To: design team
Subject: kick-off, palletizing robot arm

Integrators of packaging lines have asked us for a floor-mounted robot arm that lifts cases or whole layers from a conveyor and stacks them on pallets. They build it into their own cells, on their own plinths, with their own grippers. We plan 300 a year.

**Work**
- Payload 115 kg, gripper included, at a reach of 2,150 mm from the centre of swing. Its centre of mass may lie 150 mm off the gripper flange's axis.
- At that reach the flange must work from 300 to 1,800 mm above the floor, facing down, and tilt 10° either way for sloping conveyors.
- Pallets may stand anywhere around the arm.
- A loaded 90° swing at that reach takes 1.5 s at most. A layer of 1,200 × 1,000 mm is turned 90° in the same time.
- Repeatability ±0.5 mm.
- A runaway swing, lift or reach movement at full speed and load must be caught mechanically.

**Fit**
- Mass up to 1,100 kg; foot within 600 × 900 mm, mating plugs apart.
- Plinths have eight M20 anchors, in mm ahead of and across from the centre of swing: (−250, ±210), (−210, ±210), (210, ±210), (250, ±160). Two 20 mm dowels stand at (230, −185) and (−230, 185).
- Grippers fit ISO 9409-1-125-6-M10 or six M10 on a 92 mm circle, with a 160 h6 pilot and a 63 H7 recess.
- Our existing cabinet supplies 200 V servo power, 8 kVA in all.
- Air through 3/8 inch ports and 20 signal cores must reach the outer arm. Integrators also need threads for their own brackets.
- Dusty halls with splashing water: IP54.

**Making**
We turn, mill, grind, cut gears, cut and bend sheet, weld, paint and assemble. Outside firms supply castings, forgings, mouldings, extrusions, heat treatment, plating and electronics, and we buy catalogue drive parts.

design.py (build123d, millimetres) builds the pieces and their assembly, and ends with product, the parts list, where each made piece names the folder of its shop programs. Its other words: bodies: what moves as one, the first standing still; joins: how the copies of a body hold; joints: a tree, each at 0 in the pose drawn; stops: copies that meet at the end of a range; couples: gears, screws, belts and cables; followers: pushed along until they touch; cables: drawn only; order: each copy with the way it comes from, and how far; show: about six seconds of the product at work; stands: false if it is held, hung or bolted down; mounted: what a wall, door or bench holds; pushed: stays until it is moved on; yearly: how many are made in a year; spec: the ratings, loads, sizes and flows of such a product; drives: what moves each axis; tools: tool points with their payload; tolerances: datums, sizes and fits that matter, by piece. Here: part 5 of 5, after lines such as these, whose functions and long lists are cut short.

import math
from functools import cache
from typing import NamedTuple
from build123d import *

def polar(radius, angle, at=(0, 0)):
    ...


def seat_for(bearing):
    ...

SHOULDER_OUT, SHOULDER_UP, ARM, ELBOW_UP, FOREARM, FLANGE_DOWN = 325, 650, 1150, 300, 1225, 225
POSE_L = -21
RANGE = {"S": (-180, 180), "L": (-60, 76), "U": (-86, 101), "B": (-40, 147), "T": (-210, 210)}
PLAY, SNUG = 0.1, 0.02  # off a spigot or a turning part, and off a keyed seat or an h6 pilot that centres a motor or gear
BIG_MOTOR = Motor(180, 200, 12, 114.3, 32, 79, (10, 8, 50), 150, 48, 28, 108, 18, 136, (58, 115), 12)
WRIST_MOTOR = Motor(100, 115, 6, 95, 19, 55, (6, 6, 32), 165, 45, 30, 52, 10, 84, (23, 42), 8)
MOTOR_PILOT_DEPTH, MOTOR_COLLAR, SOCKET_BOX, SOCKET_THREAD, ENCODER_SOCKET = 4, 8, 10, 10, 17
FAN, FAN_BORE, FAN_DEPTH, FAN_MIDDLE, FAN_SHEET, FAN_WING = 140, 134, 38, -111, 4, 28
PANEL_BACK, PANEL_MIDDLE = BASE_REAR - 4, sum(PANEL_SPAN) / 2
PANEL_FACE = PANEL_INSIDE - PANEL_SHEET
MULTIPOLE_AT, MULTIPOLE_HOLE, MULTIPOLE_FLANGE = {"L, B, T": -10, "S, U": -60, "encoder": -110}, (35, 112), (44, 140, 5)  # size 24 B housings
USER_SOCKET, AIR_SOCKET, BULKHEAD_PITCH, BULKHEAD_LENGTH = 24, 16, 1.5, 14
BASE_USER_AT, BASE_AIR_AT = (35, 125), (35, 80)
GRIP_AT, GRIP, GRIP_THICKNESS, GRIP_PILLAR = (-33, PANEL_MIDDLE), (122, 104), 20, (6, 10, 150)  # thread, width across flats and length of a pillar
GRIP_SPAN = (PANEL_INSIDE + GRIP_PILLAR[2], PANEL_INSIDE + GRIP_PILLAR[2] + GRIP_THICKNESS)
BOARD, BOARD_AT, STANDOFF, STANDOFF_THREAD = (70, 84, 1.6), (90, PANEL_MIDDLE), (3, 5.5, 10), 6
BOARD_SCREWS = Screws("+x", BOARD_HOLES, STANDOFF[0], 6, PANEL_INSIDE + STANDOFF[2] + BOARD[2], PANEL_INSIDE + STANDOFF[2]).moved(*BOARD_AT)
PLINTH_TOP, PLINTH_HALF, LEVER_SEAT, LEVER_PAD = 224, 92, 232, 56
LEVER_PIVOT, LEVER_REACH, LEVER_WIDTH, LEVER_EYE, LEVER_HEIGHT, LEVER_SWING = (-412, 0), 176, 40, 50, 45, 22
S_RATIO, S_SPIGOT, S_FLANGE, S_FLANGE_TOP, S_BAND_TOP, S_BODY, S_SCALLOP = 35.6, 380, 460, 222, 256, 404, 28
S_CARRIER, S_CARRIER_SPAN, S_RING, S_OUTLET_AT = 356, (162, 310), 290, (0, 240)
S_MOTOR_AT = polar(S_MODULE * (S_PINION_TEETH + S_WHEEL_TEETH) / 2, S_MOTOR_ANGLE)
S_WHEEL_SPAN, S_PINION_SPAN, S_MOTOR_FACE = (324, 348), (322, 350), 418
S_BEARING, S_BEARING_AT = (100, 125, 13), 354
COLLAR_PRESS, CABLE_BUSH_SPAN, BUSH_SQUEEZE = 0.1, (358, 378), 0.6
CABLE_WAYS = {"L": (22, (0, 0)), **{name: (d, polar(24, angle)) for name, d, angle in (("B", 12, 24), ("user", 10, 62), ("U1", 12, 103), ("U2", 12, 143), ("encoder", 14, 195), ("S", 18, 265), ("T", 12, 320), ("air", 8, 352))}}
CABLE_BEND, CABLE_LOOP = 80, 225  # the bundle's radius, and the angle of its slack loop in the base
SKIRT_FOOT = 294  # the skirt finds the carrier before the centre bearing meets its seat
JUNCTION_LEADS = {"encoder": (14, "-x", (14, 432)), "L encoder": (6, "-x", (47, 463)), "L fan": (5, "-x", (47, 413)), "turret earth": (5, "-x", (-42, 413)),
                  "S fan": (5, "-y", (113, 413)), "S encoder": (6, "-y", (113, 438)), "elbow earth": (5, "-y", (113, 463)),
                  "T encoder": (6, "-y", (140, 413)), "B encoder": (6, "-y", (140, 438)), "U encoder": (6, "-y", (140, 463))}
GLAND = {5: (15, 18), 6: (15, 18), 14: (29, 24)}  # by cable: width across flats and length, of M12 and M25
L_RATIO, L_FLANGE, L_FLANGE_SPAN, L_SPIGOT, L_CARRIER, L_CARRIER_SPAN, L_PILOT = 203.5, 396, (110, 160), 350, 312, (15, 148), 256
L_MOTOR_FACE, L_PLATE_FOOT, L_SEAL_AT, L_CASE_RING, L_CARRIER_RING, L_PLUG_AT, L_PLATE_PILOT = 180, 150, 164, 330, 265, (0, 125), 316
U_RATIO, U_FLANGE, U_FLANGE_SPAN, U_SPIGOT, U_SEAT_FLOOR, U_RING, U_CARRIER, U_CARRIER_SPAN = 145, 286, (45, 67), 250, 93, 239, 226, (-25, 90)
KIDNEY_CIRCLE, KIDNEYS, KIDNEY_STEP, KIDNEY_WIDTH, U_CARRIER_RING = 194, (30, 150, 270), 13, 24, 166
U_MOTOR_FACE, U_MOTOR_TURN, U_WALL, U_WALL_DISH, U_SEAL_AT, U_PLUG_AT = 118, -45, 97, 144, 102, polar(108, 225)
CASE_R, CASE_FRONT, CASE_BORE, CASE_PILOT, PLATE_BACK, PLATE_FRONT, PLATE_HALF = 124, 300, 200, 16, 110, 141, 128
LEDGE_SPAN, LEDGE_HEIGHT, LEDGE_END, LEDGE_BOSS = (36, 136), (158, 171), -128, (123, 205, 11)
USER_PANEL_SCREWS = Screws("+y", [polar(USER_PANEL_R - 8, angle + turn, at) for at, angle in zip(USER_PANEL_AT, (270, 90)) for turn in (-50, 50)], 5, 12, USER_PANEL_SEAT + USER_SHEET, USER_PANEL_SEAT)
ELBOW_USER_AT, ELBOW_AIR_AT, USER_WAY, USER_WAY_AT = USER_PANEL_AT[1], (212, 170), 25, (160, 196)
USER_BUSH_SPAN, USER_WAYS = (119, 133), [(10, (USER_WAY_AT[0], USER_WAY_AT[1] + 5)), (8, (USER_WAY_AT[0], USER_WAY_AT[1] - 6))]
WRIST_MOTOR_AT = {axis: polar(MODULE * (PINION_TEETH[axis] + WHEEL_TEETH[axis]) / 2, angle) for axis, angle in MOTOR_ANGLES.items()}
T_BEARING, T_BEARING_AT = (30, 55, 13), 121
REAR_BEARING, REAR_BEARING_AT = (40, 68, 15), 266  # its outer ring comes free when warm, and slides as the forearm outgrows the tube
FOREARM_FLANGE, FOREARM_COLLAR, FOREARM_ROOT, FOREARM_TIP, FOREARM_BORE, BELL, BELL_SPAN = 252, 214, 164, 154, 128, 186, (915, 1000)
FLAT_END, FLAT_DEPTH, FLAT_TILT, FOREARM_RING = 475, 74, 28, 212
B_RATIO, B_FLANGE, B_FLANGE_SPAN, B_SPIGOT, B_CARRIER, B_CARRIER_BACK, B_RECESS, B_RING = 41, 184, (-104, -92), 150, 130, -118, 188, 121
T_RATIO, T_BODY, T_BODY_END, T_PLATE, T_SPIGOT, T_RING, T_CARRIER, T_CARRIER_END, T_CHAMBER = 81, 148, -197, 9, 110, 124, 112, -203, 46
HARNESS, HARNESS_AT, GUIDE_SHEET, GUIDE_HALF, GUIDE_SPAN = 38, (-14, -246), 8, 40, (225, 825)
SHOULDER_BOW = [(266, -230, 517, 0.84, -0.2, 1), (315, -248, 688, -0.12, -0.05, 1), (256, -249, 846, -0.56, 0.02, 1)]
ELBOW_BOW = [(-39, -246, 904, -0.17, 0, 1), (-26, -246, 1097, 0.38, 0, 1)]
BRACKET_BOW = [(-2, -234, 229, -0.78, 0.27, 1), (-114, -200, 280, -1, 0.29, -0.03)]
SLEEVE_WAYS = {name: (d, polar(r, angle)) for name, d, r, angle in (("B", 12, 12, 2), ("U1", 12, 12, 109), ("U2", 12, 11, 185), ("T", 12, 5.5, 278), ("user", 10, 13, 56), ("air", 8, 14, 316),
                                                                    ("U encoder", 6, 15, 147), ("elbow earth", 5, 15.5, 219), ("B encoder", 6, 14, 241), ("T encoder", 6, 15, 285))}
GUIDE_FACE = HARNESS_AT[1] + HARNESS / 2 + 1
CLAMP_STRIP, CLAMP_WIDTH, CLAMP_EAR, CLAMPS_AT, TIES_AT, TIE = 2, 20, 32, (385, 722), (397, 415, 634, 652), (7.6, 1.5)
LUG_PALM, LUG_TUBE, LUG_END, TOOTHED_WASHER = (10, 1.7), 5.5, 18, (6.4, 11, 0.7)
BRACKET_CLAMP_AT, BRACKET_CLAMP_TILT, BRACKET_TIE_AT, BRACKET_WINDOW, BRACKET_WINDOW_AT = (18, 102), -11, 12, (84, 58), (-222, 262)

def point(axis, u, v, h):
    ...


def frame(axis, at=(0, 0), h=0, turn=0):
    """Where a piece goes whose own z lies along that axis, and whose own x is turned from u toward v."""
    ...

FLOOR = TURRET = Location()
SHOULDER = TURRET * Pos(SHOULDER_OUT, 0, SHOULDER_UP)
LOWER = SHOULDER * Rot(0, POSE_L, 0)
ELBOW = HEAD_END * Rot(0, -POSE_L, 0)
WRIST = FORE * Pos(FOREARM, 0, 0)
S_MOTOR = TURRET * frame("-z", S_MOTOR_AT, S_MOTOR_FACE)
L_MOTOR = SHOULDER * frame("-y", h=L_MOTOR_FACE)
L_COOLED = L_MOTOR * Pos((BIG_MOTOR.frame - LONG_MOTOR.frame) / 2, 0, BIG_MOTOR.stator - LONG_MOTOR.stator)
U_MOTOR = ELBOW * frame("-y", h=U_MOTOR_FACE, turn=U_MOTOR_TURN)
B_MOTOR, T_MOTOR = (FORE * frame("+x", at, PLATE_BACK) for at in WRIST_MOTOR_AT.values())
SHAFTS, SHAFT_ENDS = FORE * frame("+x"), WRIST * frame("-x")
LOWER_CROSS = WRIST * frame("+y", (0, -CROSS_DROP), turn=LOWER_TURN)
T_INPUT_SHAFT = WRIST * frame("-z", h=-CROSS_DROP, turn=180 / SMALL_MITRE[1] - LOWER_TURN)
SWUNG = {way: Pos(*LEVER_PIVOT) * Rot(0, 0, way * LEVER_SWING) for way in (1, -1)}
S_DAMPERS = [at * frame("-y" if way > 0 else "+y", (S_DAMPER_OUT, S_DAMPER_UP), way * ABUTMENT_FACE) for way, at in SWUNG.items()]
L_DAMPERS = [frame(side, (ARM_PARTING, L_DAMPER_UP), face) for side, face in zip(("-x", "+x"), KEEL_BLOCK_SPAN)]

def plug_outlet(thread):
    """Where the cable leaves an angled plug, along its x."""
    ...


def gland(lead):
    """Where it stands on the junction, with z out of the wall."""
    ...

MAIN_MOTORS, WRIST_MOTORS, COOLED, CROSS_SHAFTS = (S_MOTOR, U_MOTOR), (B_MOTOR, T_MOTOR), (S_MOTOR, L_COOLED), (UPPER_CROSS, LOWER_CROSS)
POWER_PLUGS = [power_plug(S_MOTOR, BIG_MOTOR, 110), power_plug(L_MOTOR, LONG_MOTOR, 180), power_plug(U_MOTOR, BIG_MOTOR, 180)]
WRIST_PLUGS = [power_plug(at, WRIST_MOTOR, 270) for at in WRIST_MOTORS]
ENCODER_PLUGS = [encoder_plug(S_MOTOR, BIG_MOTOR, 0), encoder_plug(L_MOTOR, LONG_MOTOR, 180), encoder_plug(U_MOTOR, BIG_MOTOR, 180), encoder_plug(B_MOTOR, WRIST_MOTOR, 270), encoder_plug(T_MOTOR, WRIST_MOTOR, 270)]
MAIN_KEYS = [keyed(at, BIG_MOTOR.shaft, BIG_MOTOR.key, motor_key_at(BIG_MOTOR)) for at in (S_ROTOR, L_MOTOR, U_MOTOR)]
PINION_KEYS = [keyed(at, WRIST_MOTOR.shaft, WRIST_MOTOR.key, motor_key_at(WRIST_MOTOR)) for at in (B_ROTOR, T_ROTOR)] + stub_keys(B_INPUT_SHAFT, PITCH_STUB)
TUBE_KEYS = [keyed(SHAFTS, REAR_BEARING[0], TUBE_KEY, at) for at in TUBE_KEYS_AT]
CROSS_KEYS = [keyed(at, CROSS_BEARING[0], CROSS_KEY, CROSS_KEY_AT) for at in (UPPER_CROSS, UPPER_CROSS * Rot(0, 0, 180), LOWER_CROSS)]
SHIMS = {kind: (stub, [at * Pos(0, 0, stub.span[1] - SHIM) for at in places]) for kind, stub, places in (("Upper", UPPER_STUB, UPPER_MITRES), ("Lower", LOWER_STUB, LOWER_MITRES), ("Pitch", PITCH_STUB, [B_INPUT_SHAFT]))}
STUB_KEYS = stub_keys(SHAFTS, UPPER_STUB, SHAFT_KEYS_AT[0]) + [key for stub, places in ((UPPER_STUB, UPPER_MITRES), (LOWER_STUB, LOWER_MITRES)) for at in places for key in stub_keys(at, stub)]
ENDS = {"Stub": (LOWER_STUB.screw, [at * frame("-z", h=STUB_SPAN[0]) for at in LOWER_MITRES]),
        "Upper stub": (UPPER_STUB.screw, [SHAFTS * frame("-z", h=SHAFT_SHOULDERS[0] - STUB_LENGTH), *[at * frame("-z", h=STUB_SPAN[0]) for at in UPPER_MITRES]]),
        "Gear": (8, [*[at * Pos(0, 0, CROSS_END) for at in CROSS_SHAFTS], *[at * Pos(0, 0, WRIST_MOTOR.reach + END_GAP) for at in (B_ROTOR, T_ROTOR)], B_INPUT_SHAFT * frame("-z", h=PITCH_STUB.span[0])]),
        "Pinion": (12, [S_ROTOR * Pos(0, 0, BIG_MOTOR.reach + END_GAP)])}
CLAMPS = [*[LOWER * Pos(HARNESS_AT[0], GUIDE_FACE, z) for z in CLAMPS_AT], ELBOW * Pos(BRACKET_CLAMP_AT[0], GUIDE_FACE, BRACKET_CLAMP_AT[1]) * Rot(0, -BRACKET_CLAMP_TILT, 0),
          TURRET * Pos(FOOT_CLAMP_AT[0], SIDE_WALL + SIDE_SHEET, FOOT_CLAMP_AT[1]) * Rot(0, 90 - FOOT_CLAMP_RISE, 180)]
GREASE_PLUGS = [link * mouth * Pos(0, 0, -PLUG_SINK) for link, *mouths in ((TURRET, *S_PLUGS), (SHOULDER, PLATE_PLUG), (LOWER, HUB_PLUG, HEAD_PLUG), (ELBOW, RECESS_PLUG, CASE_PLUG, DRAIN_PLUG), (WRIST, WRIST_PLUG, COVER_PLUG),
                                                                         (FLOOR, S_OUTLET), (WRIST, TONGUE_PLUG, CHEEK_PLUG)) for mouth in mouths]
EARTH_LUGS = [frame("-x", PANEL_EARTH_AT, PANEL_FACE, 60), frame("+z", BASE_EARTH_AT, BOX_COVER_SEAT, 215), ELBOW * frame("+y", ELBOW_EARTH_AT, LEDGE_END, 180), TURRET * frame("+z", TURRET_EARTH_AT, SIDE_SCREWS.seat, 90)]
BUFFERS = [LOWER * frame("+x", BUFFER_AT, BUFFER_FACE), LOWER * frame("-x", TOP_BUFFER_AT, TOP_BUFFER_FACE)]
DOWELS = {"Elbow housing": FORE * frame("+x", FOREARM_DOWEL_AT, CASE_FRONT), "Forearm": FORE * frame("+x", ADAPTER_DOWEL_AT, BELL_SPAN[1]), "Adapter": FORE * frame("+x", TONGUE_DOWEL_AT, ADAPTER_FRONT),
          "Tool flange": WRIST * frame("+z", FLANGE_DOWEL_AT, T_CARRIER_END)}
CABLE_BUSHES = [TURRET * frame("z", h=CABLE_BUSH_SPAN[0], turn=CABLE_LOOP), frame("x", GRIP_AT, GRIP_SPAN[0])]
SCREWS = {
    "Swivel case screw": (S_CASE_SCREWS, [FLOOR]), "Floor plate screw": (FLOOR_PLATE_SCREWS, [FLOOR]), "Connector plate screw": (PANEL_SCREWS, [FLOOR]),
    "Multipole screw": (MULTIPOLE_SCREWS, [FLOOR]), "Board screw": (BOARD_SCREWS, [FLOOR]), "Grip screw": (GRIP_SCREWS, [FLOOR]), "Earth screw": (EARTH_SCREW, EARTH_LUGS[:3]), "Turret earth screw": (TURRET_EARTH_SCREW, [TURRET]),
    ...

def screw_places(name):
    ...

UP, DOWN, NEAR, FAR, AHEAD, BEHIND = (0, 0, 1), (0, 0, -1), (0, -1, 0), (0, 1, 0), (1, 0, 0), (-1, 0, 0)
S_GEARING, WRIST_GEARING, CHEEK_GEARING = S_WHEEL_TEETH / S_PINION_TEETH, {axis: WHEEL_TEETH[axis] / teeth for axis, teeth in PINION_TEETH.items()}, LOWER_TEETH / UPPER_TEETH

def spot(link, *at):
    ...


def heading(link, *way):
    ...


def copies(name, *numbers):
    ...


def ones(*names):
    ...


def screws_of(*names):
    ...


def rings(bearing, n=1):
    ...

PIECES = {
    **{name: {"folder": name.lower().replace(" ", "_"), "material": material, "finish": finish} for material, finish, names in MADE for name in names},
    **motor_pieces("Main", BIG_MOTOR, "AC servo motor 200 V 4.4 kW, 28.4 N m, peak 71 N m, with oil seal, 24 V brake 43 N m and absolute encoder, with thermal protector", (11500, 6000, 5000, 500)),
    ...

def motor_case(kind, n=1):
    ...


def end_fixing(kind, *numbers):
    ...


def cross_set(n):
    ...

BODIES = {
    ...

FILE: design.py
    "upper arm": [*ones("Elbow housing", "Elbow reducer case", "Elbow case O-ring", "User plate", "Web cover", "Elbow bush", "Elbow bracket", "Forearm", "Forearm O-ring", "Adapter", "Adapter O-ring", "Wrist base", "Wrist base O-ring",
                        "Pitch reducer carrier", "Pitch O-ring", "Pitch hub", "Hub O-ring", "Hub bearing inner ring", "Roll wheel bearing outer ring", "Rear bearing outer ring", "Front bearing outer ring", "Bore circlip"),
                  *motor_case("Main", 2), *motor_case("Wrist"), *motor_case("Wrist", 2), "Input seal-2", "User socket-2", "Air port-2", "Main motor O-ring-3", "Power plug-3", "Harness clamp-3", *copies("Grease plug", 6, 7, 8, 12), *copies("Dowel", 1, 2, 3),
                  "Earth lug-3", "Earth washer-3", "Earth screw-3", "Bracket tie-1", *copies("Clamp screw", 5, 6), *copies("Encoder plug", 3, 4, 5), *[copy for name in ("Wrist power plug", "Wrist motor O-ring", "Cross bearing outer ring", "Tube seal") for copy in copies(name, 1, 2)],
                  *screws_of("Elbow case screw", "Elbow motor screw", "User plate screw", "Elbow bracket screw", "Wrist motor screw", "Forearm screw", "Adapter screw", "Wrist base screw",
                             "Pitch carrier screw", "Pitch hub screw", "Web cover screw")],
    "U rotor": ["Main rotor-2", "Elbow reducer input-1", "Main key-3", "Draw bolt-2"],
    "B rotor": [*ones("Wrist rotor", "Pitch pinion", "Pinion key"), *end_fixing("Gear", 3)],
    "T rotor": ["Wrist rotor-2", "Roll pinion-1", "Pinion key-2", *end_fixing("Gear", 4)],
    "drive tube": [*ones("Drive tube", "Pitch wheel", "Tube mitre gear", "Set screw", "Shaft circlip", "Rear bearing inner ring", "Front bearing inner ring", "Needle bearing", "Shaft bearing outer ring", "Tube circlip"),
                   *copies("Shaft seal", 1, 2), *copies("Tube key", 1, 2)],
    "drive shaft": [*ones("Drive shaft", "Roll wheel", "Upper mitre gear", "Upper shim", "Roll wheel bearing inner ring", "Shaft bearing inner ring", "Shaft spacer"), *copies("Stub key", 1, 2, 3, 4), *end_fixing("Upper stub", 1, 2)],
    "pitch input": [*ones("Pitch reducer input", "Pitch mitre gear", "Pitch shim"), "Pinion key-3", *end_fixing("Gear", 5)],
    "upper cross shaft": ["Upper cross shaft-1", *cross_set(1), "Upper mitre gear-2", "Upper shim-2", "Upper cheek gear-1", *copies("Stub key", 5, 6), *copies("Cheek gear key", 1, 2), *end_fixing("Upper stub", 3)],
    "wrist": [*ones("Wrist body", "Pitch reducer case", "Pitch case O-ring", "Pitch cover", "Cover O-ring", "Hub seal", "Hub bearing outer ring", "Gear gasket", "Gear cover", "Roll reducer case", "Roll O-ring"), "Bore circlip-2", *copies("Grease plug", 9, 10, 13),
              *copies("Cross bearing outer ring", 3, 4), *screws_of("Pitch case screw", "Pitch cover screw", "Gear cover screw", "Roll case screw")],
    "lower cross shaft": [*ones("Cross shaft", "Lower mitre gear", "Lower shim", "Lower cheek gear"), *cross_set(2), "Stub key-7", "Cheek gear key-3", *end_fixing("Stub", 1)],
    "roll input": ["Roll reducer input-1", "Lower mitre gear-2", "Lower shim-2", "Stub key-8", *end_fixing("Stub", 2)],
    "flange": [*ones("Tool flange", "Roll reducer carrier"), "Dowel-4", *screws_of("Flange screw")],
}


def hinge(name, on, moves, link, axis, **more):
    return {"name": name, "type": "hinge", "on": on, "moves": moves, "at": spot(link), "axis": axis, **more}


def axis_hinge(name, *where, pose=0):
    return hinge(name, *where, range=[end - pose for end in RANGE[name]])


def couple(follows, drive, ratio, follower, driver, **more):
    return {"follows": follows, "drive": drive, "ratio": ratio, "between": [follower, driver], **more}


def drive(joint, kind, n, rated, peak, speed, **more):
    return {"joint": joint, "by": [f"{kind} stator-{n}", f"{kind} rotor-{n}"], "rated": rated, "peak": peak, "speed": speed, "brake": True, **more}


def put(pieces, way=None, travel=None, **more):
    return {"put": [pieces] if isinstance(pieces, str) else pieces, **({"from": way, "travel": travel} if way else {}), **more}


def lift(piece, place, travel, way=UP):
    """It comes along an axis of its own place."""
    return put(piece, heading(place, *way), travel)


def tighten(name, *numbers):
    """The screws of a pattern go in along their own axes."""
    places, length = screw_places(name), SCREWS[name][0].length
    return lift(copies(name, *numbers) if numbers else screws_of(name), places[numbers[0] - 1 if numbers else 0], length + 25)


def aside(name, steps, way, travel):
    return [{"group": name, "steps": steps}, put(f"@{name}", way, travel)]


def reducer(kind, parts=("case", "carrier", "input")):
    return put(ones(*[f"{kind} reducer {part}" for part in parts]))


def input_gear(kind, n, place):
    """It is bolted to the motor on the bench, and goes into the reducer with it."""
    return [lift(f"{kind} reducer input-1", place, 90), tighten("Draw bolt", n)]


def dowel_in(piece):
    return lift(f"Dowel-{list(DOWELS).index(piece) + 1}", DOWELS[piece], 20)


def motor_unit(kind, n, place, ring_copy, key, key_place):
    return [put([*motor_case(kind, n), f"{kind} rotor-{n}"]), lift(ring_copy, place, 100), lift(key, key_place, 30)]


def key_in(name, places, n):
    return lift(f"{name}-{n}", places[n - 1], 20)


def fix_gear(gear, kind, n, travel=40):
    """The gear slides over its key, and a washer and screw hold it."""
    place = ENDS[kind][1][n - 1]
    return [lift(gear, place, travel), lift(f"{kind} washer-{n}", place, travel), lift(f"{kind} screw-{n}", place, travel + 20)]


def shim_and_keys(kind, n, *keys):
    return [lift(f"{kind} shim-{n}", SHIMS[kind][1][n - 1], 45, DOWN), *[key_in("Stub key", STUB_KEYS, key) for key in keys]]


def key_from_the_end(key, place, way):
    """Where there is no room above its keyway, it comes along the shaft and drops in."""
    return put(key, path=[[5 * v for v in heading(place, *UP)], [45 * v for v in way]])


def cross_shaft_steps(shaft, n, *keys):
    return [put(shaft), put(rings("Cross", 2 * n - 1), FAR, 70), put(f"Bearing spacer-{n}", FAR, 60), put(rings("Cross", 2 * n), FAR, 40), *[key_in("Cheek gear key", CROSS_KEYS, key) for key in keys]]


def earth_point(n, screw_copy):
    return [lift(piece, EARTH_LUGS[n - 1], 25) for piece in (f"Earth lug-{n}", f"Earth washer-{n}", screw_copy)]


def cooling(n):
    place, screws = COOLED[n - 1], range(4 * n - 3, 4 * n + 1)
    return [lift(f"Fan plate-{n}", place, 30, BEHIND), tighten("Fan plate screw", *screws), lift(f"Fan-{n}", place, 50, BEHIND), tighten("Fan screw", *screws)]


ORDER = [
    put("Base-1"), *[lift(f"Swivel buffer-{n + 1}", place, 30) for n, place in enumerate(S_DAMPERS)], put("Stop lever-1", UP, 60), put("Lever bolt-1", UP, 110),
    *aside("swivel reducer", [reducer("Swivel"), put("Swivel O-ring-1", UP, 30), *aside("centre gear", [put("Centre gear-1"), put(rings("Centre"), UP, 20)], UP, 20), tighten("Centre gear screw")], UP, 120),
    tighten("Swivel case screw"), put("Turret-1", UP, 140), tighten("Swivel carrier screw"),
    *aside("cable tube", [put("Cable tube-1"), put(copies("Cable tube O-ring", 1, 2), in_place="opened")], UP, 240), put("Cable bush-1", UP, 50),
    *aside("cable tray", [put("Cable tray-1"), put("Turret junction-1", BEHIND, 20), tighten("Turret junction screw")], UP, 40), tighten("Tray screw"),
    *aside("swivel motor", [*motor_unit("Main", 1, S_MOTOR, "Main motor O-ring-1", "Main key-1", MAIN_KEYS[0]), *fix_gear("Swivel pinion-1", "Pinion", 1, 90)], UP, 110),
    tighten("Swivel motor screw"), put("Motor shroud-1", AHEAD, 90), tighten("Shroud screw"), *cooling(1), *[lift(f"Shoulder buffer-{n + 1}", place, 20) for n, place in enumerate(L_DAMPERS)],
    *aside("shoulder reducer", [reducer("Shoulder", ("case", "carrier")), put("Shoulder case O-ring-1", FAR, 30), put("Shoulder carrier O-ring-1", NEAR, 40)], FAR, 200),
    put("Motor plate-1", FAR, 40), tighten("Shoulder case screw"), put("Input seal-1", FAR, 30),
    *aside("shoulder motor", [*motor_unit("Shoulder", 1, L_MOTOR, "Main motor O-ring-2", "Main key-2", MAIN_KEYS[1]), *input_gear("Shoulder", 1, L_MOTOR)], FAR, 180), tighten("Shoulder motor screw"), *cooling(2),
    put("Lower arm-1", NEAR, 130), tighten("Shoulder carrier screw"), *[lift(f"Buffer-{n + 1}", place, 30) for n, place in enumerate(BUFFERS)],
    *aside("elbow", [
        put("Elbow housing-1"), dowel_in("Elbow housing"), put("Input seal-2", FAR, 110), put("Web cover-1", NEAR, 30), tighten("Web cover screw"),
        *aside("elbow reducer", [reducer("Elbow", ("case", "carrier")), put("Elbow case O-ring-1", FAR, 30), put("Elbow carrier O-ring-1", NEAR, 20)], NEAR, 90), tighten("Elbow case screw"),
        *aside("elbow motor", [*motor_unit("Main", 2, U_MOTOR, "Main motor O-ring-3", "Main key-3", MAIN_KEYS[2]), *input_gear("Elbow", 2, U_MOTOR)], FAR, 260), tighten("Elbow motor screw")], FAR, 150),
    tighten("Elbow carrier screw"),
    *aside("forearm", [
        put("Forearm-1"), dowel_in("Forearm"), put("Forearm O-ring-1", BEHIND, 50), put("Tube seal-1", BEHIND, 40),
        *aside("tube", [put("Drive tube-1"), put("Shaft seal-1", BEHIND, 30), put("Needle bearing-1", BEHIND, 25), put("Shaft seal-2", AHEAD, 25)], AHEAD, 790), put(rings("Rear"), BEHIND, 60),
        *aside("adapter", [put("Adapter-1"), dowel_in("Adapter"), put("Tube seal-2", AHEAD, 20), put("Adapter O-ring-1", BEHIND, 20), put("Wrist base O-ring-1", AHEAD, 100)], AHEAD, 210), tighten("Adapter screw"),
        put(rings("Front"), AHEAD, 60), key_in("Tube key", TUBE_KEYS, 2), put("Tube mitre gear-1", AHEAD, 40), lift("Set screw-1", SHAFT_ENDS, 30, FAR),
        *aside("shaft", [put("Drive shaft-1"), put(rings("Shaft"), AHEAD, 40)], AHEAD, 1010), put("Tube circlip-1", AHEAD, 40), put("Shaft spacer-1", AHEAD, 40), *shim_and_keys("Upper", 1),
        *[key_from_the_end(f"Stub key-{n}", STUB_KEYS[n - 1], AHEAD) for n in (3, 4)], *fix_gear("Upper mitre gear-1", "Upper stub", 2),
        key_in("Stub key", STUB_KEYS, 1), key_in("Stub key", STUB_KEYS, 2),
        key_in("Tube key", TUBE_KEYS, 1), put("Pitch wheel-1", BEHIND, 70), put("Shaft circlip-1", BEHIND, 90),
        *fix_gear("Roll wheel-1", "Upper stub", 1, 100), put(rings("Roll wheel"), BEHIND, 20)], AHEAD, 195),
    tighten("Forearm screw"),
    *aside("roll motor", [*motor_unit("Wrist", 2, T_MOTOR, "Wrist motor O-ring-2", "Pinion key-2", PINION_KEYS[1]), *fix_gear("Roll pinion-1", "Gear", 4, 70)], BEHIND, 100),
    *aside("pitch motor", [*motor_unit("Wrist", 1, B_MOTOR, "Wrist motor O-ring-1", "Pinion key-1", PINION_KEYS[0]), *fix_gear("Pitch pinion-1", "Gear", 3, 70)], BEHIND, 130), tighten("Wrist motor screw"),
    put("Wrist base-1", AHEAD, 180), tighten("Wrist base screw"), put("Hub O-ring-1", FAR, 20),

    *aside("wrist body", [put("Wrist body-1"), put("Hub seal-1", FAR, 60),
                          *aside("lower cross shaft", [*cross_shaft_steps("Cross shaft-1", 2, 3), *shim_and_keys("Lower", 1, 7), *fix_gear("Lower mitre gear-1", "Stub", 1)], FAR, 110),
                          put("Bore circlip-2", FAR, 40)], DOWN, 200),
    *aside("pitch reducer", [reducer("Pitch"), put("Pitch O-ring-1", FAR, 40), put("Pitch case O-ring-1", in_place="opened"), *shim_and_keys("Pitch", 1),
                             key_from_the_end("Pinion key-3", PINION_KEYS[2], FAR), *fix_gear("Pitch mitre gear-1", "Gear", 5)], NEAR, 100), tighten("Pitch carrier screw"), tighten("Pitch case screw"),
    *aside("pitch hub", [put("Pitch hub-1"), put(rings("Hub"), NEAR, 60), *aside("upper cross shaft", [*cross_shaft_steps("Upper cross shaft-1", 1, 1, 2), *shim_and_keys("Upper", 2, 5, 6)], FAR, 90),
                         put("Bore circlip-1", FAR, 30), *fix_gear("Upper mitre gear-2", "Upper stub", 3)], FAR, 110), tighten("Pitch hub screw"),
    *fix_gear("Upper cheek gear-1", "Gear", 1), *fix_gear("Lower cheek gear-1", "Gear", 2), put("Gear gasket-1", FAR, 20), put("Gear cover-1", FAR, 20), tighten("Gear cover screw"),
    *aside("pitch cover", [put("Pitch cover-1"), put("Cover O-ring-1", FAR, 20)], NEAR, 30), tighten("Pitch cover screw"),
    *aside("roll reducer", [reducer("Roll"), put("Roll O-ring-1", UP, 40), *shim_and_keys("Lower", 2, 8), *fix_gear("Lower mitre gear-2", "Stub", 2)], DOWN, 50), tighten("Roll case screw"),
    *aside("tool flange", [put("Tool flange-1"), dowel_in("Tool flange")], DOWN, 20), tighten("Flange screw"),
    *[lift(f"Grease plug-{n + 1}", place, 25) for n, place in enumerate(GREASE_PLUGS)],
    put("Side bracket-1", UP, 30), tighten("Side bracket screw"), *earth_point(4, "Turret earth screw-1"),
    put("Guide post-1", NEAR, 20), tighten("Post screw"), put("Guide block-1", NEAR, 20), put("Harness guide-1", NEAR, 40), tighten("Guide screw"),
    *aside("elbow bracket", [put("Elbow bracket-1"), *earth_point(3, "Earth screw-3")], NEAR, 70), tighten("Elbow bracket screw"),
    *[lift(f"{name}-{n + 1}", place, SOCKET_THREAD + 4) for name, places in (("Power plug", POWER_PLUGS), ("Wrist power plug", WRIST_PLUGS), ("Encoder plug", ENCODER_PLUGS)) for n, place in enumerate(places)],
    put("Harness clamp-4", FAR, 60), tighten("Clamp screw", 7, 8), put(copies("Harness clamp", 1, 2, 3), NEAR, 60), tighten("Clamp screw", *range(1, 7)),
    put([*copies("Cable tie", 1, 2, 3, 4), "Bracket tie-1"], in_place="tied"),
    put("Elbow bush-1", BEHIND, 30), *aside("user plate", [put("User plate-1"), put(["User socket-2", "Air port-2"], FAR, 25)], FAR, 25), tighten("User plate screw"),
    put("Neck plug-1", NEAR, 40), put("Box gasket-1", UP, 30), put("Box cover-1", UP, 30), tighten("Box cover screw"), put("Connector gasket-1", BEHIND, 20),
    *aside("connector plate", [put("Connector plate-1"), put([*copies("Multipole socket", 1, 2, 3), "User socket-1", "Air port-1"], BEHIND, 30), tighten("Multipole screw"),
                               put(copies("Standoff", 1, 2, 3, 4), AHEAD, 20), put("Battery board-1", AHEAD, 20), tighten("Board screw"),
                               put(copies("Grip pillar", 1, 2, 3, 4), AHEAD, 20), put("Cable grip-1", AHEAD, 20), tighten("Grip screw"), put("Cable bush-2", AHEAD, 30)], BEHIND, 200),
    tighten("Connector plate screw"), *earth_point(1, "Earth screw-1"), *earth_point(2, "Earth screw-2"),
    put("Floor gasket-1", DOWN, 20), put("Floor plate-1", DOWN, 20), tighten("Floor plate screw"),
]


def via(body, link, *points):
    """Points (x, y, z, and the way that the cable runs there) on one body."""
    return [[body, spot(link, *p[:3]), heading(link, *p[3:])] for p in points]


def into(body, plug, d, beside=0):
    length, _, height = plug_outlet(d)
    return via(body, plug, (length, beside, height, -1, 0, 0))


def cable(d, finish, *parts):
    return {"d": d, "finish": finish, "through": [p for part in parts for p in part]}


def stations(start, points):
    """Places along a bundle's middle line, each with its z along it and its x carried on without a twist."""
    side, places = Vector(heading(start, 1, 0, 0)), []
    for body, at, way in points:
        side -= Vector(way) * side.dot(Vector(way))
        places.append((body, Location(Plane(at, side, way))))
    return places


def strand(places, at):
    return [point for body, place in places for point in via(body, place, (*at, 0, 0, 0, 1))]


def trunk(name, finish, *onward):
    """From its socket through the grip, round the slack loop and up the tube, and on without a joint."""
    d, at = CABLE_WAYS[name]
    return cable(d, finish, via("base", FLOOR, (*SOCKET_ENDS[name], 1, 0, 0)), strand(BUNDLE, at), *onward)


def lead(name, finish, *onward):
    """From its gland on the junction."""
    d = JUNCTION_LEADS[name][0]
    return cable(d, finish, via("turret", gland(name), (0, 0, GLAND[d][1], 0, 0, 1)), *onward)


def on_turret(*points):
    return via("turret", TURRET, *points)


def up_the_arm(name, *onward):
    """In the sleeve, and on behind the elbow's bracket. The cables from the tube arch over to the sleeve together."""
    return strand(SLEEVE if name in CABLE_WAYS else SLEEVE[len(ARCH) - 1:], SLEEVE_WAYS[name][1]) + via("upper arm", ELBOW, *onward)


def to_user_panel(way, at):
    _, (y, z) = USER_WAYS[way]
    return via("upper arm", ELBOW, (-70, y, z, 1, 0, 0), (at[0] - 48, y, z, 1, 0, 0), (at[0], USER_PANEL_SCREWS.seat - BULKHEAD_LENGTH, at[1], 0, 1, 0))


def lug_end(body, n, way=-1):
    return via(body, EARTH_LUGS[n], (LUG_END, 0, LUG_TUBE / 2, way, 0, 0))


GREY, GREEN, DARK, AIR, EARTH = "#96989c rubber", "#b4c4a4 rubber", "black rubber", "#5fa04e rubber", "#9db83a rubber"
MULTIPOLE_END, BULKHEAD_END = PANEL_FACE + 20, PANEL_FACE + BULKHEAD_LENGTH
SOCKET_ENDS = {**{name: (MULTIPOLE_END, MULTIPOLE_AT[socket], z) for name, socket, z in (("T", "L, B, T", 66), ("L", "L, B, T", 90), ("B", "L, B, T", 112), ("S", "S, U", 78), ("U2", "S, U", 128), ("U1", "S, U", 148), ("encoder", "encoder", 102))},
               "user": (BULKHEAD_END, *BASE_USER_AT), "air": (BULKHEAD_END, *BASE_AIR_AT)}
# The middle line of the bundle, each place with its z along it. The two grommets are 1.05 m of loose cable apart, which the swivel twists by 170 degrees a metre.
LOOP_HEIGHT, LOOP_MIDDLE = 80, CABLE_BEND * math.sqrt(2)
LOOP = [*[frame("x", GRIP_AT, x) for x in GRIP_SPAN], frame("x", (CABLE_BEND, LOOP_HEIGHT), 0),
        *[Pos(LOOP_MIDDLE, 0) * Rot(0, 0, -turn) * frame("x", (CABLE_BEND, LOOP_HEIGHT)) for turn in range(0, CABLE_LOOP + 1, 45)],
        *[Rot(0, 0, -CABLE_LOOP) * Pos(-CABLE_BEND, 0, LOOP_HEIGHT + CABLE_BEND) * Rot(0, -rise, 0) * frame("x", (0, -CABLE_BEND)) for rise in (45, 90)]]
BUNDLE = [*[("base", place) for place in LOOP], *[("turret", CABLE_BUSHES[0] * Pos(0, 0, z - CABLE_BUSH_SPAN[0])) for z in CABLE_BUSH_SPAN]]
# The middle line of the harness: over from the tube, and then in its sleeve from the clamp on the turret to the window in the elbow's bracket
ARCH = [(3, -44, 442, 0, -1, 0.7), (4, -96, 455, 0.05, -1, -0.1), (20, -168, 430, 0.45, -1, -0.32), (66, -209, 421, 1, -0.27, 0.08)]
IN_CLAMP = HARNESS_AT[1] - GUIDE_FACE
SLEEVE = stations(CABLE_BUSHES[0], [
    *on_turret(*ARCH), *via("turret", CLAMPS[3], *[(0, IN_CLAMP, way * CLAMP_WIDTH / 2, 0, 0, 1) for way in (-1, 1)]), *on_turret(*SHOULDER_BOW[:2]), *via("lower arm", TURRET, SHOULDER_BOW[2]),
    *via("lower arm", LOWER, *[(*HARNESS_AT, z, 0, 0, 1) for z in (CLAMPS_AT[0] - CLAMP_WIDTH / 2, CLAMPS_AT[1] + CLAMP_WIDTH / 2)], *ELBOW_BOW),
    *via("upper arm", CLAMPS[2], *[(0, IN_CLAMP, z, 0, 0, 1) for z in (-CLAMP_WIDTH / 2, BRACKET_TIE_AT + TIE[0])]),
    *via("upper arm", ELBOW, *BRACKET_BOW, (BRACKET_WINDOW_AT[0] - 2, LEDGE_END, BRACKET_WINDOW_AT[1], -0.8, 1, -0.05))])
# Supply, all from the control cabinet (8 kVA, with the five amplifiers and the two-channel stop circuit that cuts them and drops the brakes):
#   200 V three-phase from each amplifier, in screened torsion cable with an earth core, unbroken from the socket to the motor's plug: L 54 A, peak 110 A, on 4 x 10 mm2 (22 across);
#     S 33 A, peak 84 A, on 4 x 6 mm2 (18 across); U the same on two of 4 x 2.5 mm2 (12 across); B and T 9 A, peak 28 A, on 4 x 1.5 mm2 (12 across)
#   24 V 6 A from the brake unit, one switched pair a brake (1.4 A main, 0.5 A wrist), in each motor's power cable; 24 V 1 A for the two fans, in the encoder cable
#   earth from the multipoles' earth contacts to the connector plate and the base, to each motor by its own core, and by a 6 mm2 core in the encoder cable to the junction and on to lugs on the turret and elbow
#   5 V 1.5 A for the five encoders, each with its serial pair to its amplifier; 3.6 V from the battery board holds their counts
# Multipole socket-1 feeds L (140 A a phase) and B and T (40 A), Multipole socket-2 S and U (100 A), Multipole socket-3 the encoder cable, which the junction divides among the encoders and fans.
# The soft grey sleeve holds the elbow's and wrist's cables loosely, with the user's 23 cores and air.
# Over the shoulder 678 of it hang free, between clamps that are 661 apart at most; over the elbow 523, between clamps that are 512 apart at most; no tie lies in a free span. It bends on
# about 135 at the ends of the ranges, which is 3.5 diameters of the sleeve and eleven of its thickest cable, and on about 200 or more at work.
CABLES = [
    cable(HARNESS, GREY, strand(SLEEVE[len(ARCH):], (0, 0))),
    trunk("L", GREY, on_turret((0, 1, 405, 0, 0.1, 1), (6, 79, 496, 0.1, 1, 0.35), (22, 174, 526, 0.2, 1, 0.4), (109, 305, 735, 0.8, 0.2, 1)), into("turret", POWER_PLUGS[1], BIG_MOTOR.socket[0])),
    trunk("S", GREEN, on_turret((-17, 17, 398, -0.1, -0.2, 1), (-36, -51, 464, -0.1, -1, 0.15), (-28, -166, 434, -0.2, -1, -0.3), (-109, -229, 376, -1, 0.15, -0.42), (-197, -197, 392, -0.85, 0.45, 1)),
          into("turret", POWER_PLUGS[0], BIG_MOTOR.socket[0])),
    trunk("encoder", DARK, on_turret((24, 19, 411, 0.85, -0.15, 1)), via("turret", gland("encoder"), (0, 0, GLAND[JUNCTION_LEADS["encoder"][0]][1], 0, 0, -1))),
    trunk("U1", DARK, up_the_arm("U1", (-268, -50, 293, -0.65, 1, 0.65), (-218, 117, 209, 1, 0.95, -0.6), (-70, 233, 210, 1, 0.25, -0.05)), into("upper arm", POWER_PLUGS[2], BIG_MOTOR.socket[0], -7)),
    trunk("U2", DARK, up_the_arm("U2", (-204, 19, 247, -0.35, 1, -0.7), (-206, 115, 191, 0.35, 1, -0.25), (-70, 230, 193, 1, 0.1, 0.05)), into("upper arm", POWER_PLUGS[2], BIG_MOTOR.socket[0], 7)),
    trunk("B", DARK, up_the_arm("B", (-256, -72, 307, 0.35, 0.8, 1), (-128, -66, 352, 1, -0.1, -0.15)), into("upper arm", WRIST_PLUGS[0], WRIST_MOTOR.socket[0])),
    trunk("T", DARK, up_the_arm("T", (-239, -23, 299, 0.9, 1, 1), (-120, 36, 335, 1, 0.25, -0.05)), into("upper arm", WRIST_PLUGS[1], WRIST_MOTOR.socket[0])),
    trunk("user", GREEN, up_the_arm("user", (-226, -26, 300, 0.55, 1, -0.5)), to_user_panel(0, ELBOW_USER_AT)),
    trunk("air", AIR, up_the_arm("air", (-242, -11, 239, 1, 0.75, -0.15)), to_user_panel(1, ELBOW_AIR_AT)),
    cable(4, DARK, via("base", FLOOR, (BOARD_SCREWS.seat + 6, BOARD_AT[0], PANEL_MIDDLE + 34, 1, 0, 0), (-372, 45, 166, 0, -1, 0), (-372, -80, 166, 0, -1, 0), (MULTIPOLE_END, MULTIPOLE_AT["encoder"], 140, -1, 0, 0))),
    lead("S encoder", GREEN, on_turret((58, -122, 475, -1, -0.45, 0.4), (-30, -200, 449, -1, -0.8, -0.5), (-131, -229, 451, -0.75, 0.05, 1), (-114, -196, 596, 0.75, 1, 0.95)), into("turret", ENCODER_PLUGS[0], ENCODER_SOCKET)),
    lead("S fan", "#b0452f rubber", on_turret((70, -130, 399, -1, -0.4, -0.1), (-19, -171, 394, -1, -1, 0), (-95, -241, 385, -1, -0.05, 0), (-221, -192, 384, -1, 0.9, 0), (-278, -108, 414, -0.05, 0.55, 1)),
         via("turret", S_MOTOR, (-119, 50, FAN_MIDDLE + FAN / 2, 0, 0, -1))),
    lead("L encoder", DARK, on_turret((40, 74, 498, -0.3, 1, 0.7), (52, 190, 531, 0.3, 1, 0.35), (170, 410, 700, 1, 0.2, 0.45)), into("turret", ENCODER_PLUGS[1], ENCODER_SOCKET)),
    lead("L fan", DARK, on_turret((41, 54, 453, -0.3, 0.3, 1), (31, 110, 491, 0, 1, 0.15), (50, 215, 500, 0.5, 1, 0.25)), via("turret", L_COOLED, (-132, -FAN / 2, FAN_MIDDLE, 0, 1, 0))),
    lead("U encoder", DARK, on_turret((52, -137, 469, -1, -0.5, -1)), up_the_arm("U encoder", (-253, -30, 259, -0.8, 0.5, -1), (-222, 150, 180, 0.4, 1, -0.2), (-70, 325, 135, 1, 0.2, -0.35)), into("upper arm", ENCODER_PLUGS[2], ENCODER_SOCKET)),
    lead("B encoder", DARK, on_turret((43, -158, 467, -0.4, -1, -0.65)), up_the_arm("B encoder", (-230, -49, 296, 0.95, 0, 1)), into("upper arm", ENCODER_PLUGS[3], ENCODER_SOCKET)),
    lead("T encoder", DARK, on_turret((42, -157, 456, -0.8, -1, -0.15)), up_the_arm("T encoder", (-223, 1, 277, 0.45, 1, 0.3)), into("upper arm", ENCODER_PLUGS[4], ENCODER_SOCKET)),
    lead("elbow earth", EARTH, on_turret((41, -145, 449, -1, -0.9, -0.7)), up_the_arm("elbow earth", (-225, -90, 236, 0.3, 0.8, -1), (-184, -86, 214, 1, -0.35, 0.05)), lug_end("upper arm", 2)),
    lead("turret earth", EARTH, on_turret((37, -87, 403, -0.4, -1, -0.2)), lug_end("turret", 3)),
    cable(5, EARTH, lug_end("base", 0, 1), via("base", FLOOR, (-452, 106, 212, 1, 0.6, 0.2)), lug_end("base", 1)),
]


def fit(axis, d, h, at=(0, 0), size="H7", **more):
    """A round seat, by a point on its skin."""
    return {"at": [round(v, 3) for v in point(axis, *polar(d / 2, 40, at), h)], "size": size, **more}


def level(axis, d, h, at=(0, 0)):
    """A point on a ring-shaped face."""
    return fit(axis, d, h, at)["at"]


def held(face, pilot, *features):
    """The face that a piece seats on, the pilot that centres it, and what must be true to them."""
    return {"general": "ISO 2768-mK", "datums": [face, pilot["at"]], "features": [pilot, *features]}


# The pilots that centre motors on reducers and gears on one another, and the faces that keep the shoulder and the elbow parallel
ON_FOREARM = (0, ELBOW_UP)
TOLERANCES = {
    "Motor plate": held(level("y", L_CASE_RING + 20, L_FLANGE_SPAN[1]), fit("y", L_PLATE_PILOT - SNUG, L_PLATE_FOOT + 5, size="js6"), fit("y", BIG_MOTOR.pilot, L_MOTOR_FACE - 2, position=0.04)),
    "Lower arm": held(level("y", L_CARRIER - 6, L_CARRIER_SPAN[0]), fit("y", L_PILOT, L_CARRIER_SPAN[0] - 10), fit("y", U_CARRIER, U_CARRIER_SPAN[0] + 2, (0, ARM)),
                      {"at": level("y", U_CARRIER_RING, U_CARRIER_SPAN[0], (0, ARM)), "place": 0.08}),
    "Turret": held(level("z", S_CARRIER - 8, S_CARRIER_SPAN[1]), fit("z", S_CARRIER, SKIRT_FOOT + 8), fit("z", S_BEARING[1], S_BEARING_AT + 6, position=0.04), fit("z", BIG_MOTOR.pilot, S_MOTOR_FACE - 2, S_MOTOR_AT, position=0.06)),
    "Elbow housing": held(level("x", FOREARM_RING, CASE_FRONT, ON_FOREARM), fit("x", CASE_BORE, CASE_FRONT - 8, ON_FOREARM), fit("x", T_BEARING[1], T_BEARING_AT + 6, ON_FOREARM, position=0.04),
                          *[fit("x", WRIST_MOTOR.pilot, PLATE_BACK + 2, (y, ELBOW_UP + z), position=0.05) for y, z in WRIST_MOTOR_AT.values()], fit("y", U_SPIGOT, U_SEAT_FLOOR - 10), fit("y", BIG_MOTOR.pilot, U_MOTOR_FACE - 2)),
    "Forearm": held(level("x", FOREARM_FLANGE - 8, CASE_FRONT), fit("x", CASE_BORE - SNUG, CASE_FRONT - 8, size="js6"), fit("x", seat_for(REAR_BEARING), REAR_BEARING_AT + 7, size="JS7", position=0.03)),
}

product = {
    "name": "Five-axis palletizing robot",
    "yearly": 300,
    "pieces": PIECES,
    "bodies": BODIES,
    "joins": [
        *[[f"{kind} bearing inner ring-1", f"{shaft}-1", "press"] for kind, shaft in (("Centre", "Centre gear"), ("Roll wheel", "Roll wheel"), ("Rear", "Drive tube"), ("Front", "Drive tube"), ("Hub", "Pitch hub"), ("Shaft", "Drive shaft"))],
        ["Rear bearing outer ring-1", "Forearm-1", "press"], ["Front bearing outer ring-1", "Wrist base-1", "press"], ["Pitch wheel-1", "Drive tube-1", "press"],
        *[[f"Dowel-{n + 1}", f"{piece}-1", "press"] for n, piece in enumerate(DOWELS)],
        *[[piece, "Drive tube-1", "press"] for piece in ("Shaft bearing outer ring-1", *copies("Shaft seal", 1, 2))], ["Tube seal-1", "Forearm-1", "press"], ["Tube seal-2", "Adapter-1", "press"],
        ["Cable bush-2", "Cable grip-1", "press"], ["Neck plug-1", "Base-1", "press"],
        *[[f"Cross bearing inner ring-{n}", "Upper cross shaft-1" if n < 3 else "Cross shaft-1", "press"] for n in (1, 2, 3, 4)],
        *[[f"Cross bearing outer ring-{n}", "Pitch hub-1" if n < 3 else "Wrist body-1", "press"] for n in (1, 2, 3, 4)],
        ["Needle bearing-1", "Drive tube-1", "press"], ["Input seal-1", "Motor plate-1", "press"], ["Input seal-2", "Elbow housing-1", "press"], ["Hub seal-1", "Wrist body-1", "press"],
        ["Cable tube-1", "Turret-1", "press"], ["Cable bush-1", "Cable tube-1", "press"], ["Elbow bush-1", "Elbow housing-1", "press"],
        ["Shaft circlip-1", "Drive tube-1", "snap"], ["Tube circlip-1", "Drive tube-1", "snap"], ["Bore circlip-1", "Pitch hub-1", "snap"], ["Bore circlip-2", "Wrist body-1", "snap"],
        *[[tie, "Harness guide-1", "tie"] for tie in copies("Cable tie", 1, 2, 3, 4)], ["Bracket tie-1", "Elbow bracket-1", "tie"],
    ],
    "joints": [
        axis_hinge("S", "base", "turret", TURRET, UP), axis_hinge("L", "turret", "lower arm", SHOULDER, FAR, pose=POSE_L), axis_hinge("U", "lower arm", "upper arm", ELBOW, NEAR, pose=POSE_L),
        axis_hinge("B", "upper arm", "wrist", WRIST, NEAR), axis_hinge("T", "wrist", "flange", WRIST * Pos(0, 0, T_BODY_END), UP),
        hinge("stop lever", "base", "stop lever", Pos(*LEVER_PIVOT, LEVER_SEAT), UP, range=(-LEVER_SWING, LEVER_SWING)),
        hinge("centre gear", "turret", "centre gear", Pos(0, 0, S_BEARING_AT), UP), hinge("S rotor", "turret", "S rotor", S_MOTOR, UP),
        hinge("L rotor", "turret", "L rotor", L_MOTOR, FAR), hinge("U rotor", "upper arm", "U rotor", U_MOTOR, NEAR),
        hinge("B rotor", "upper arm", "B rotor", B_MOTOR, AHEAD), hinge("T rotor", "upper arm", "T rotor", T_MOTOR, AHEAD),
        hinge("drive tube", "upper arm", "drive tube", SHAFTS * Pos(0, 0, REAR_BEARING_AT), AHEAD), hinge("drive shaft", "upper arm", "drive shaft", SHAFTS * Pos(0, 0, T_BEARING_AT), AHEAD),
        hinge("pitch input", "upper arm", "pitch input", WRIST, NEAR), hinge("upper cross shaft", "upper arm", "upper cross shaft", WRIST, NEAR),
        hinge("lower cross shaft", "wrist", "lower cross shaft", LOWER_CROSS, NEAR), hinge("roll input", "wrist", "roll input", T_INPUT_SHAFT, UP),
    ],
    "stops": [{"joint": "stop lever", "at": way * LEVER_SWING, "between": ["Stop lever-1", buffer]} for way, buffer in zip(SWUNG, copies("Swivel buffer", 1, 2))],
    "followers": [{"joint": "stop lever", "between": ["Stop lever-1", "Turret-1"], "pushed": True}],
    "couples": [
        couple("centre gear", "S", S_RATIO, "Swivel reducer input-1", "Swivel reducer carrier-1", unit=True), couple("S rotor", "centre gear", -S_GEARING, "Swivel pinion-1", "Centre gear-1"),
        couple("L rotor", "L", L_RATIO, "Shoulder reducer input-1", "Shoulder reducer carrier-1", unit=True), couple("U rotor", "U", -U_RATIO, "Elbow reducer input-1", "Elbow reducer carrier-1", unit=True),
        couple("pitch input", "B", B_RATIO, "Pitch reducer input-1", "Pitch reducer case-1", unit=True), couple("drive tube", "pitch input", 1, "Tube mitre gear-1", "Pitch mitre gear-1"),
        couple("B rotor", "drive tube", -WRIST_GEARING["B"], "Pitch pinion-1", "Pitch wheel-1"),
        couple("roll input", "T", T_RATIO, "Roll reducer input-1", "Roll reducer carrier-1", unit=True), couple("lower cross shaft", "roll input", -1, "Lower mitre gear-1", "Lower mitre gear-2"),
        # The upper cross shaft also turns with the pitch, degree for degree, which the controller allows for; only the roll is coupled here
        couple("upper cross shaft", "lower cross shaft", -CHEEK_GEARING, "Upper cheek gear-1", "Lower cheek gear-1"), couple("drive shaft", "upper cross shaft", -1, "Upper mitre gear-1", "Upper mitre gear-2"),
        couple("T rotor", "drive shaft", -WRIST_GEARING["T"], "Roll pinion-1", "Roll wheel-1"),
    ],
    # At the joint: the lesser of the reducer's rating and the motor's torque through the gearing.
    # The shoulder holds the full load within its rating at the rated reach of 2,150 mm, and at about half its peak at the furthest point.
    "drives": [drive("S", "Main", 1, 3100, 7800, 125), drive("L", "Shoulder", 1, 7000, 15000, 88), drive("U", "Main", 2, 3500, 8700, 125),
               drive("B", "Wrist", 1, 420, 1250, 175), drive("T", "Wrist", 2, 245, 610, 265, **{"with": "B"})],
    "tools": [{"on": "Tool flange-1", "at": spot(WRIST, 0, 0, -FLANGE_DOWN), "payload_kg": 115}],
    "cables": CABLES,
    "order": ORDER,
    "show": [{"move": {"S": s, "L": l, "U": u, "B": l - u, "T": t}, "seconds": seconds} for s, l, u, t, seconds in
             ((-70, 35, -5, -60, 1.2), (-70, 62, 2, -60, 0.6), (-70, 10, 0, -60, 0.8), (115, 10, 10, 160, 2.1), (115, 50, 18, 160, 0.8), (0, 0, 0, 0, 1.6))],
    "stands": False,
    "mounted": ["Base-1"],
    "tolerances": TOLERANCES,
    "spec": {"grams": 950000, "volts": 200, "watts": 8000, "ip": 54, "mates": [["Tool flange-1", "PCD 125"], ["Tool flange-1", "PCD 92"]]},
}
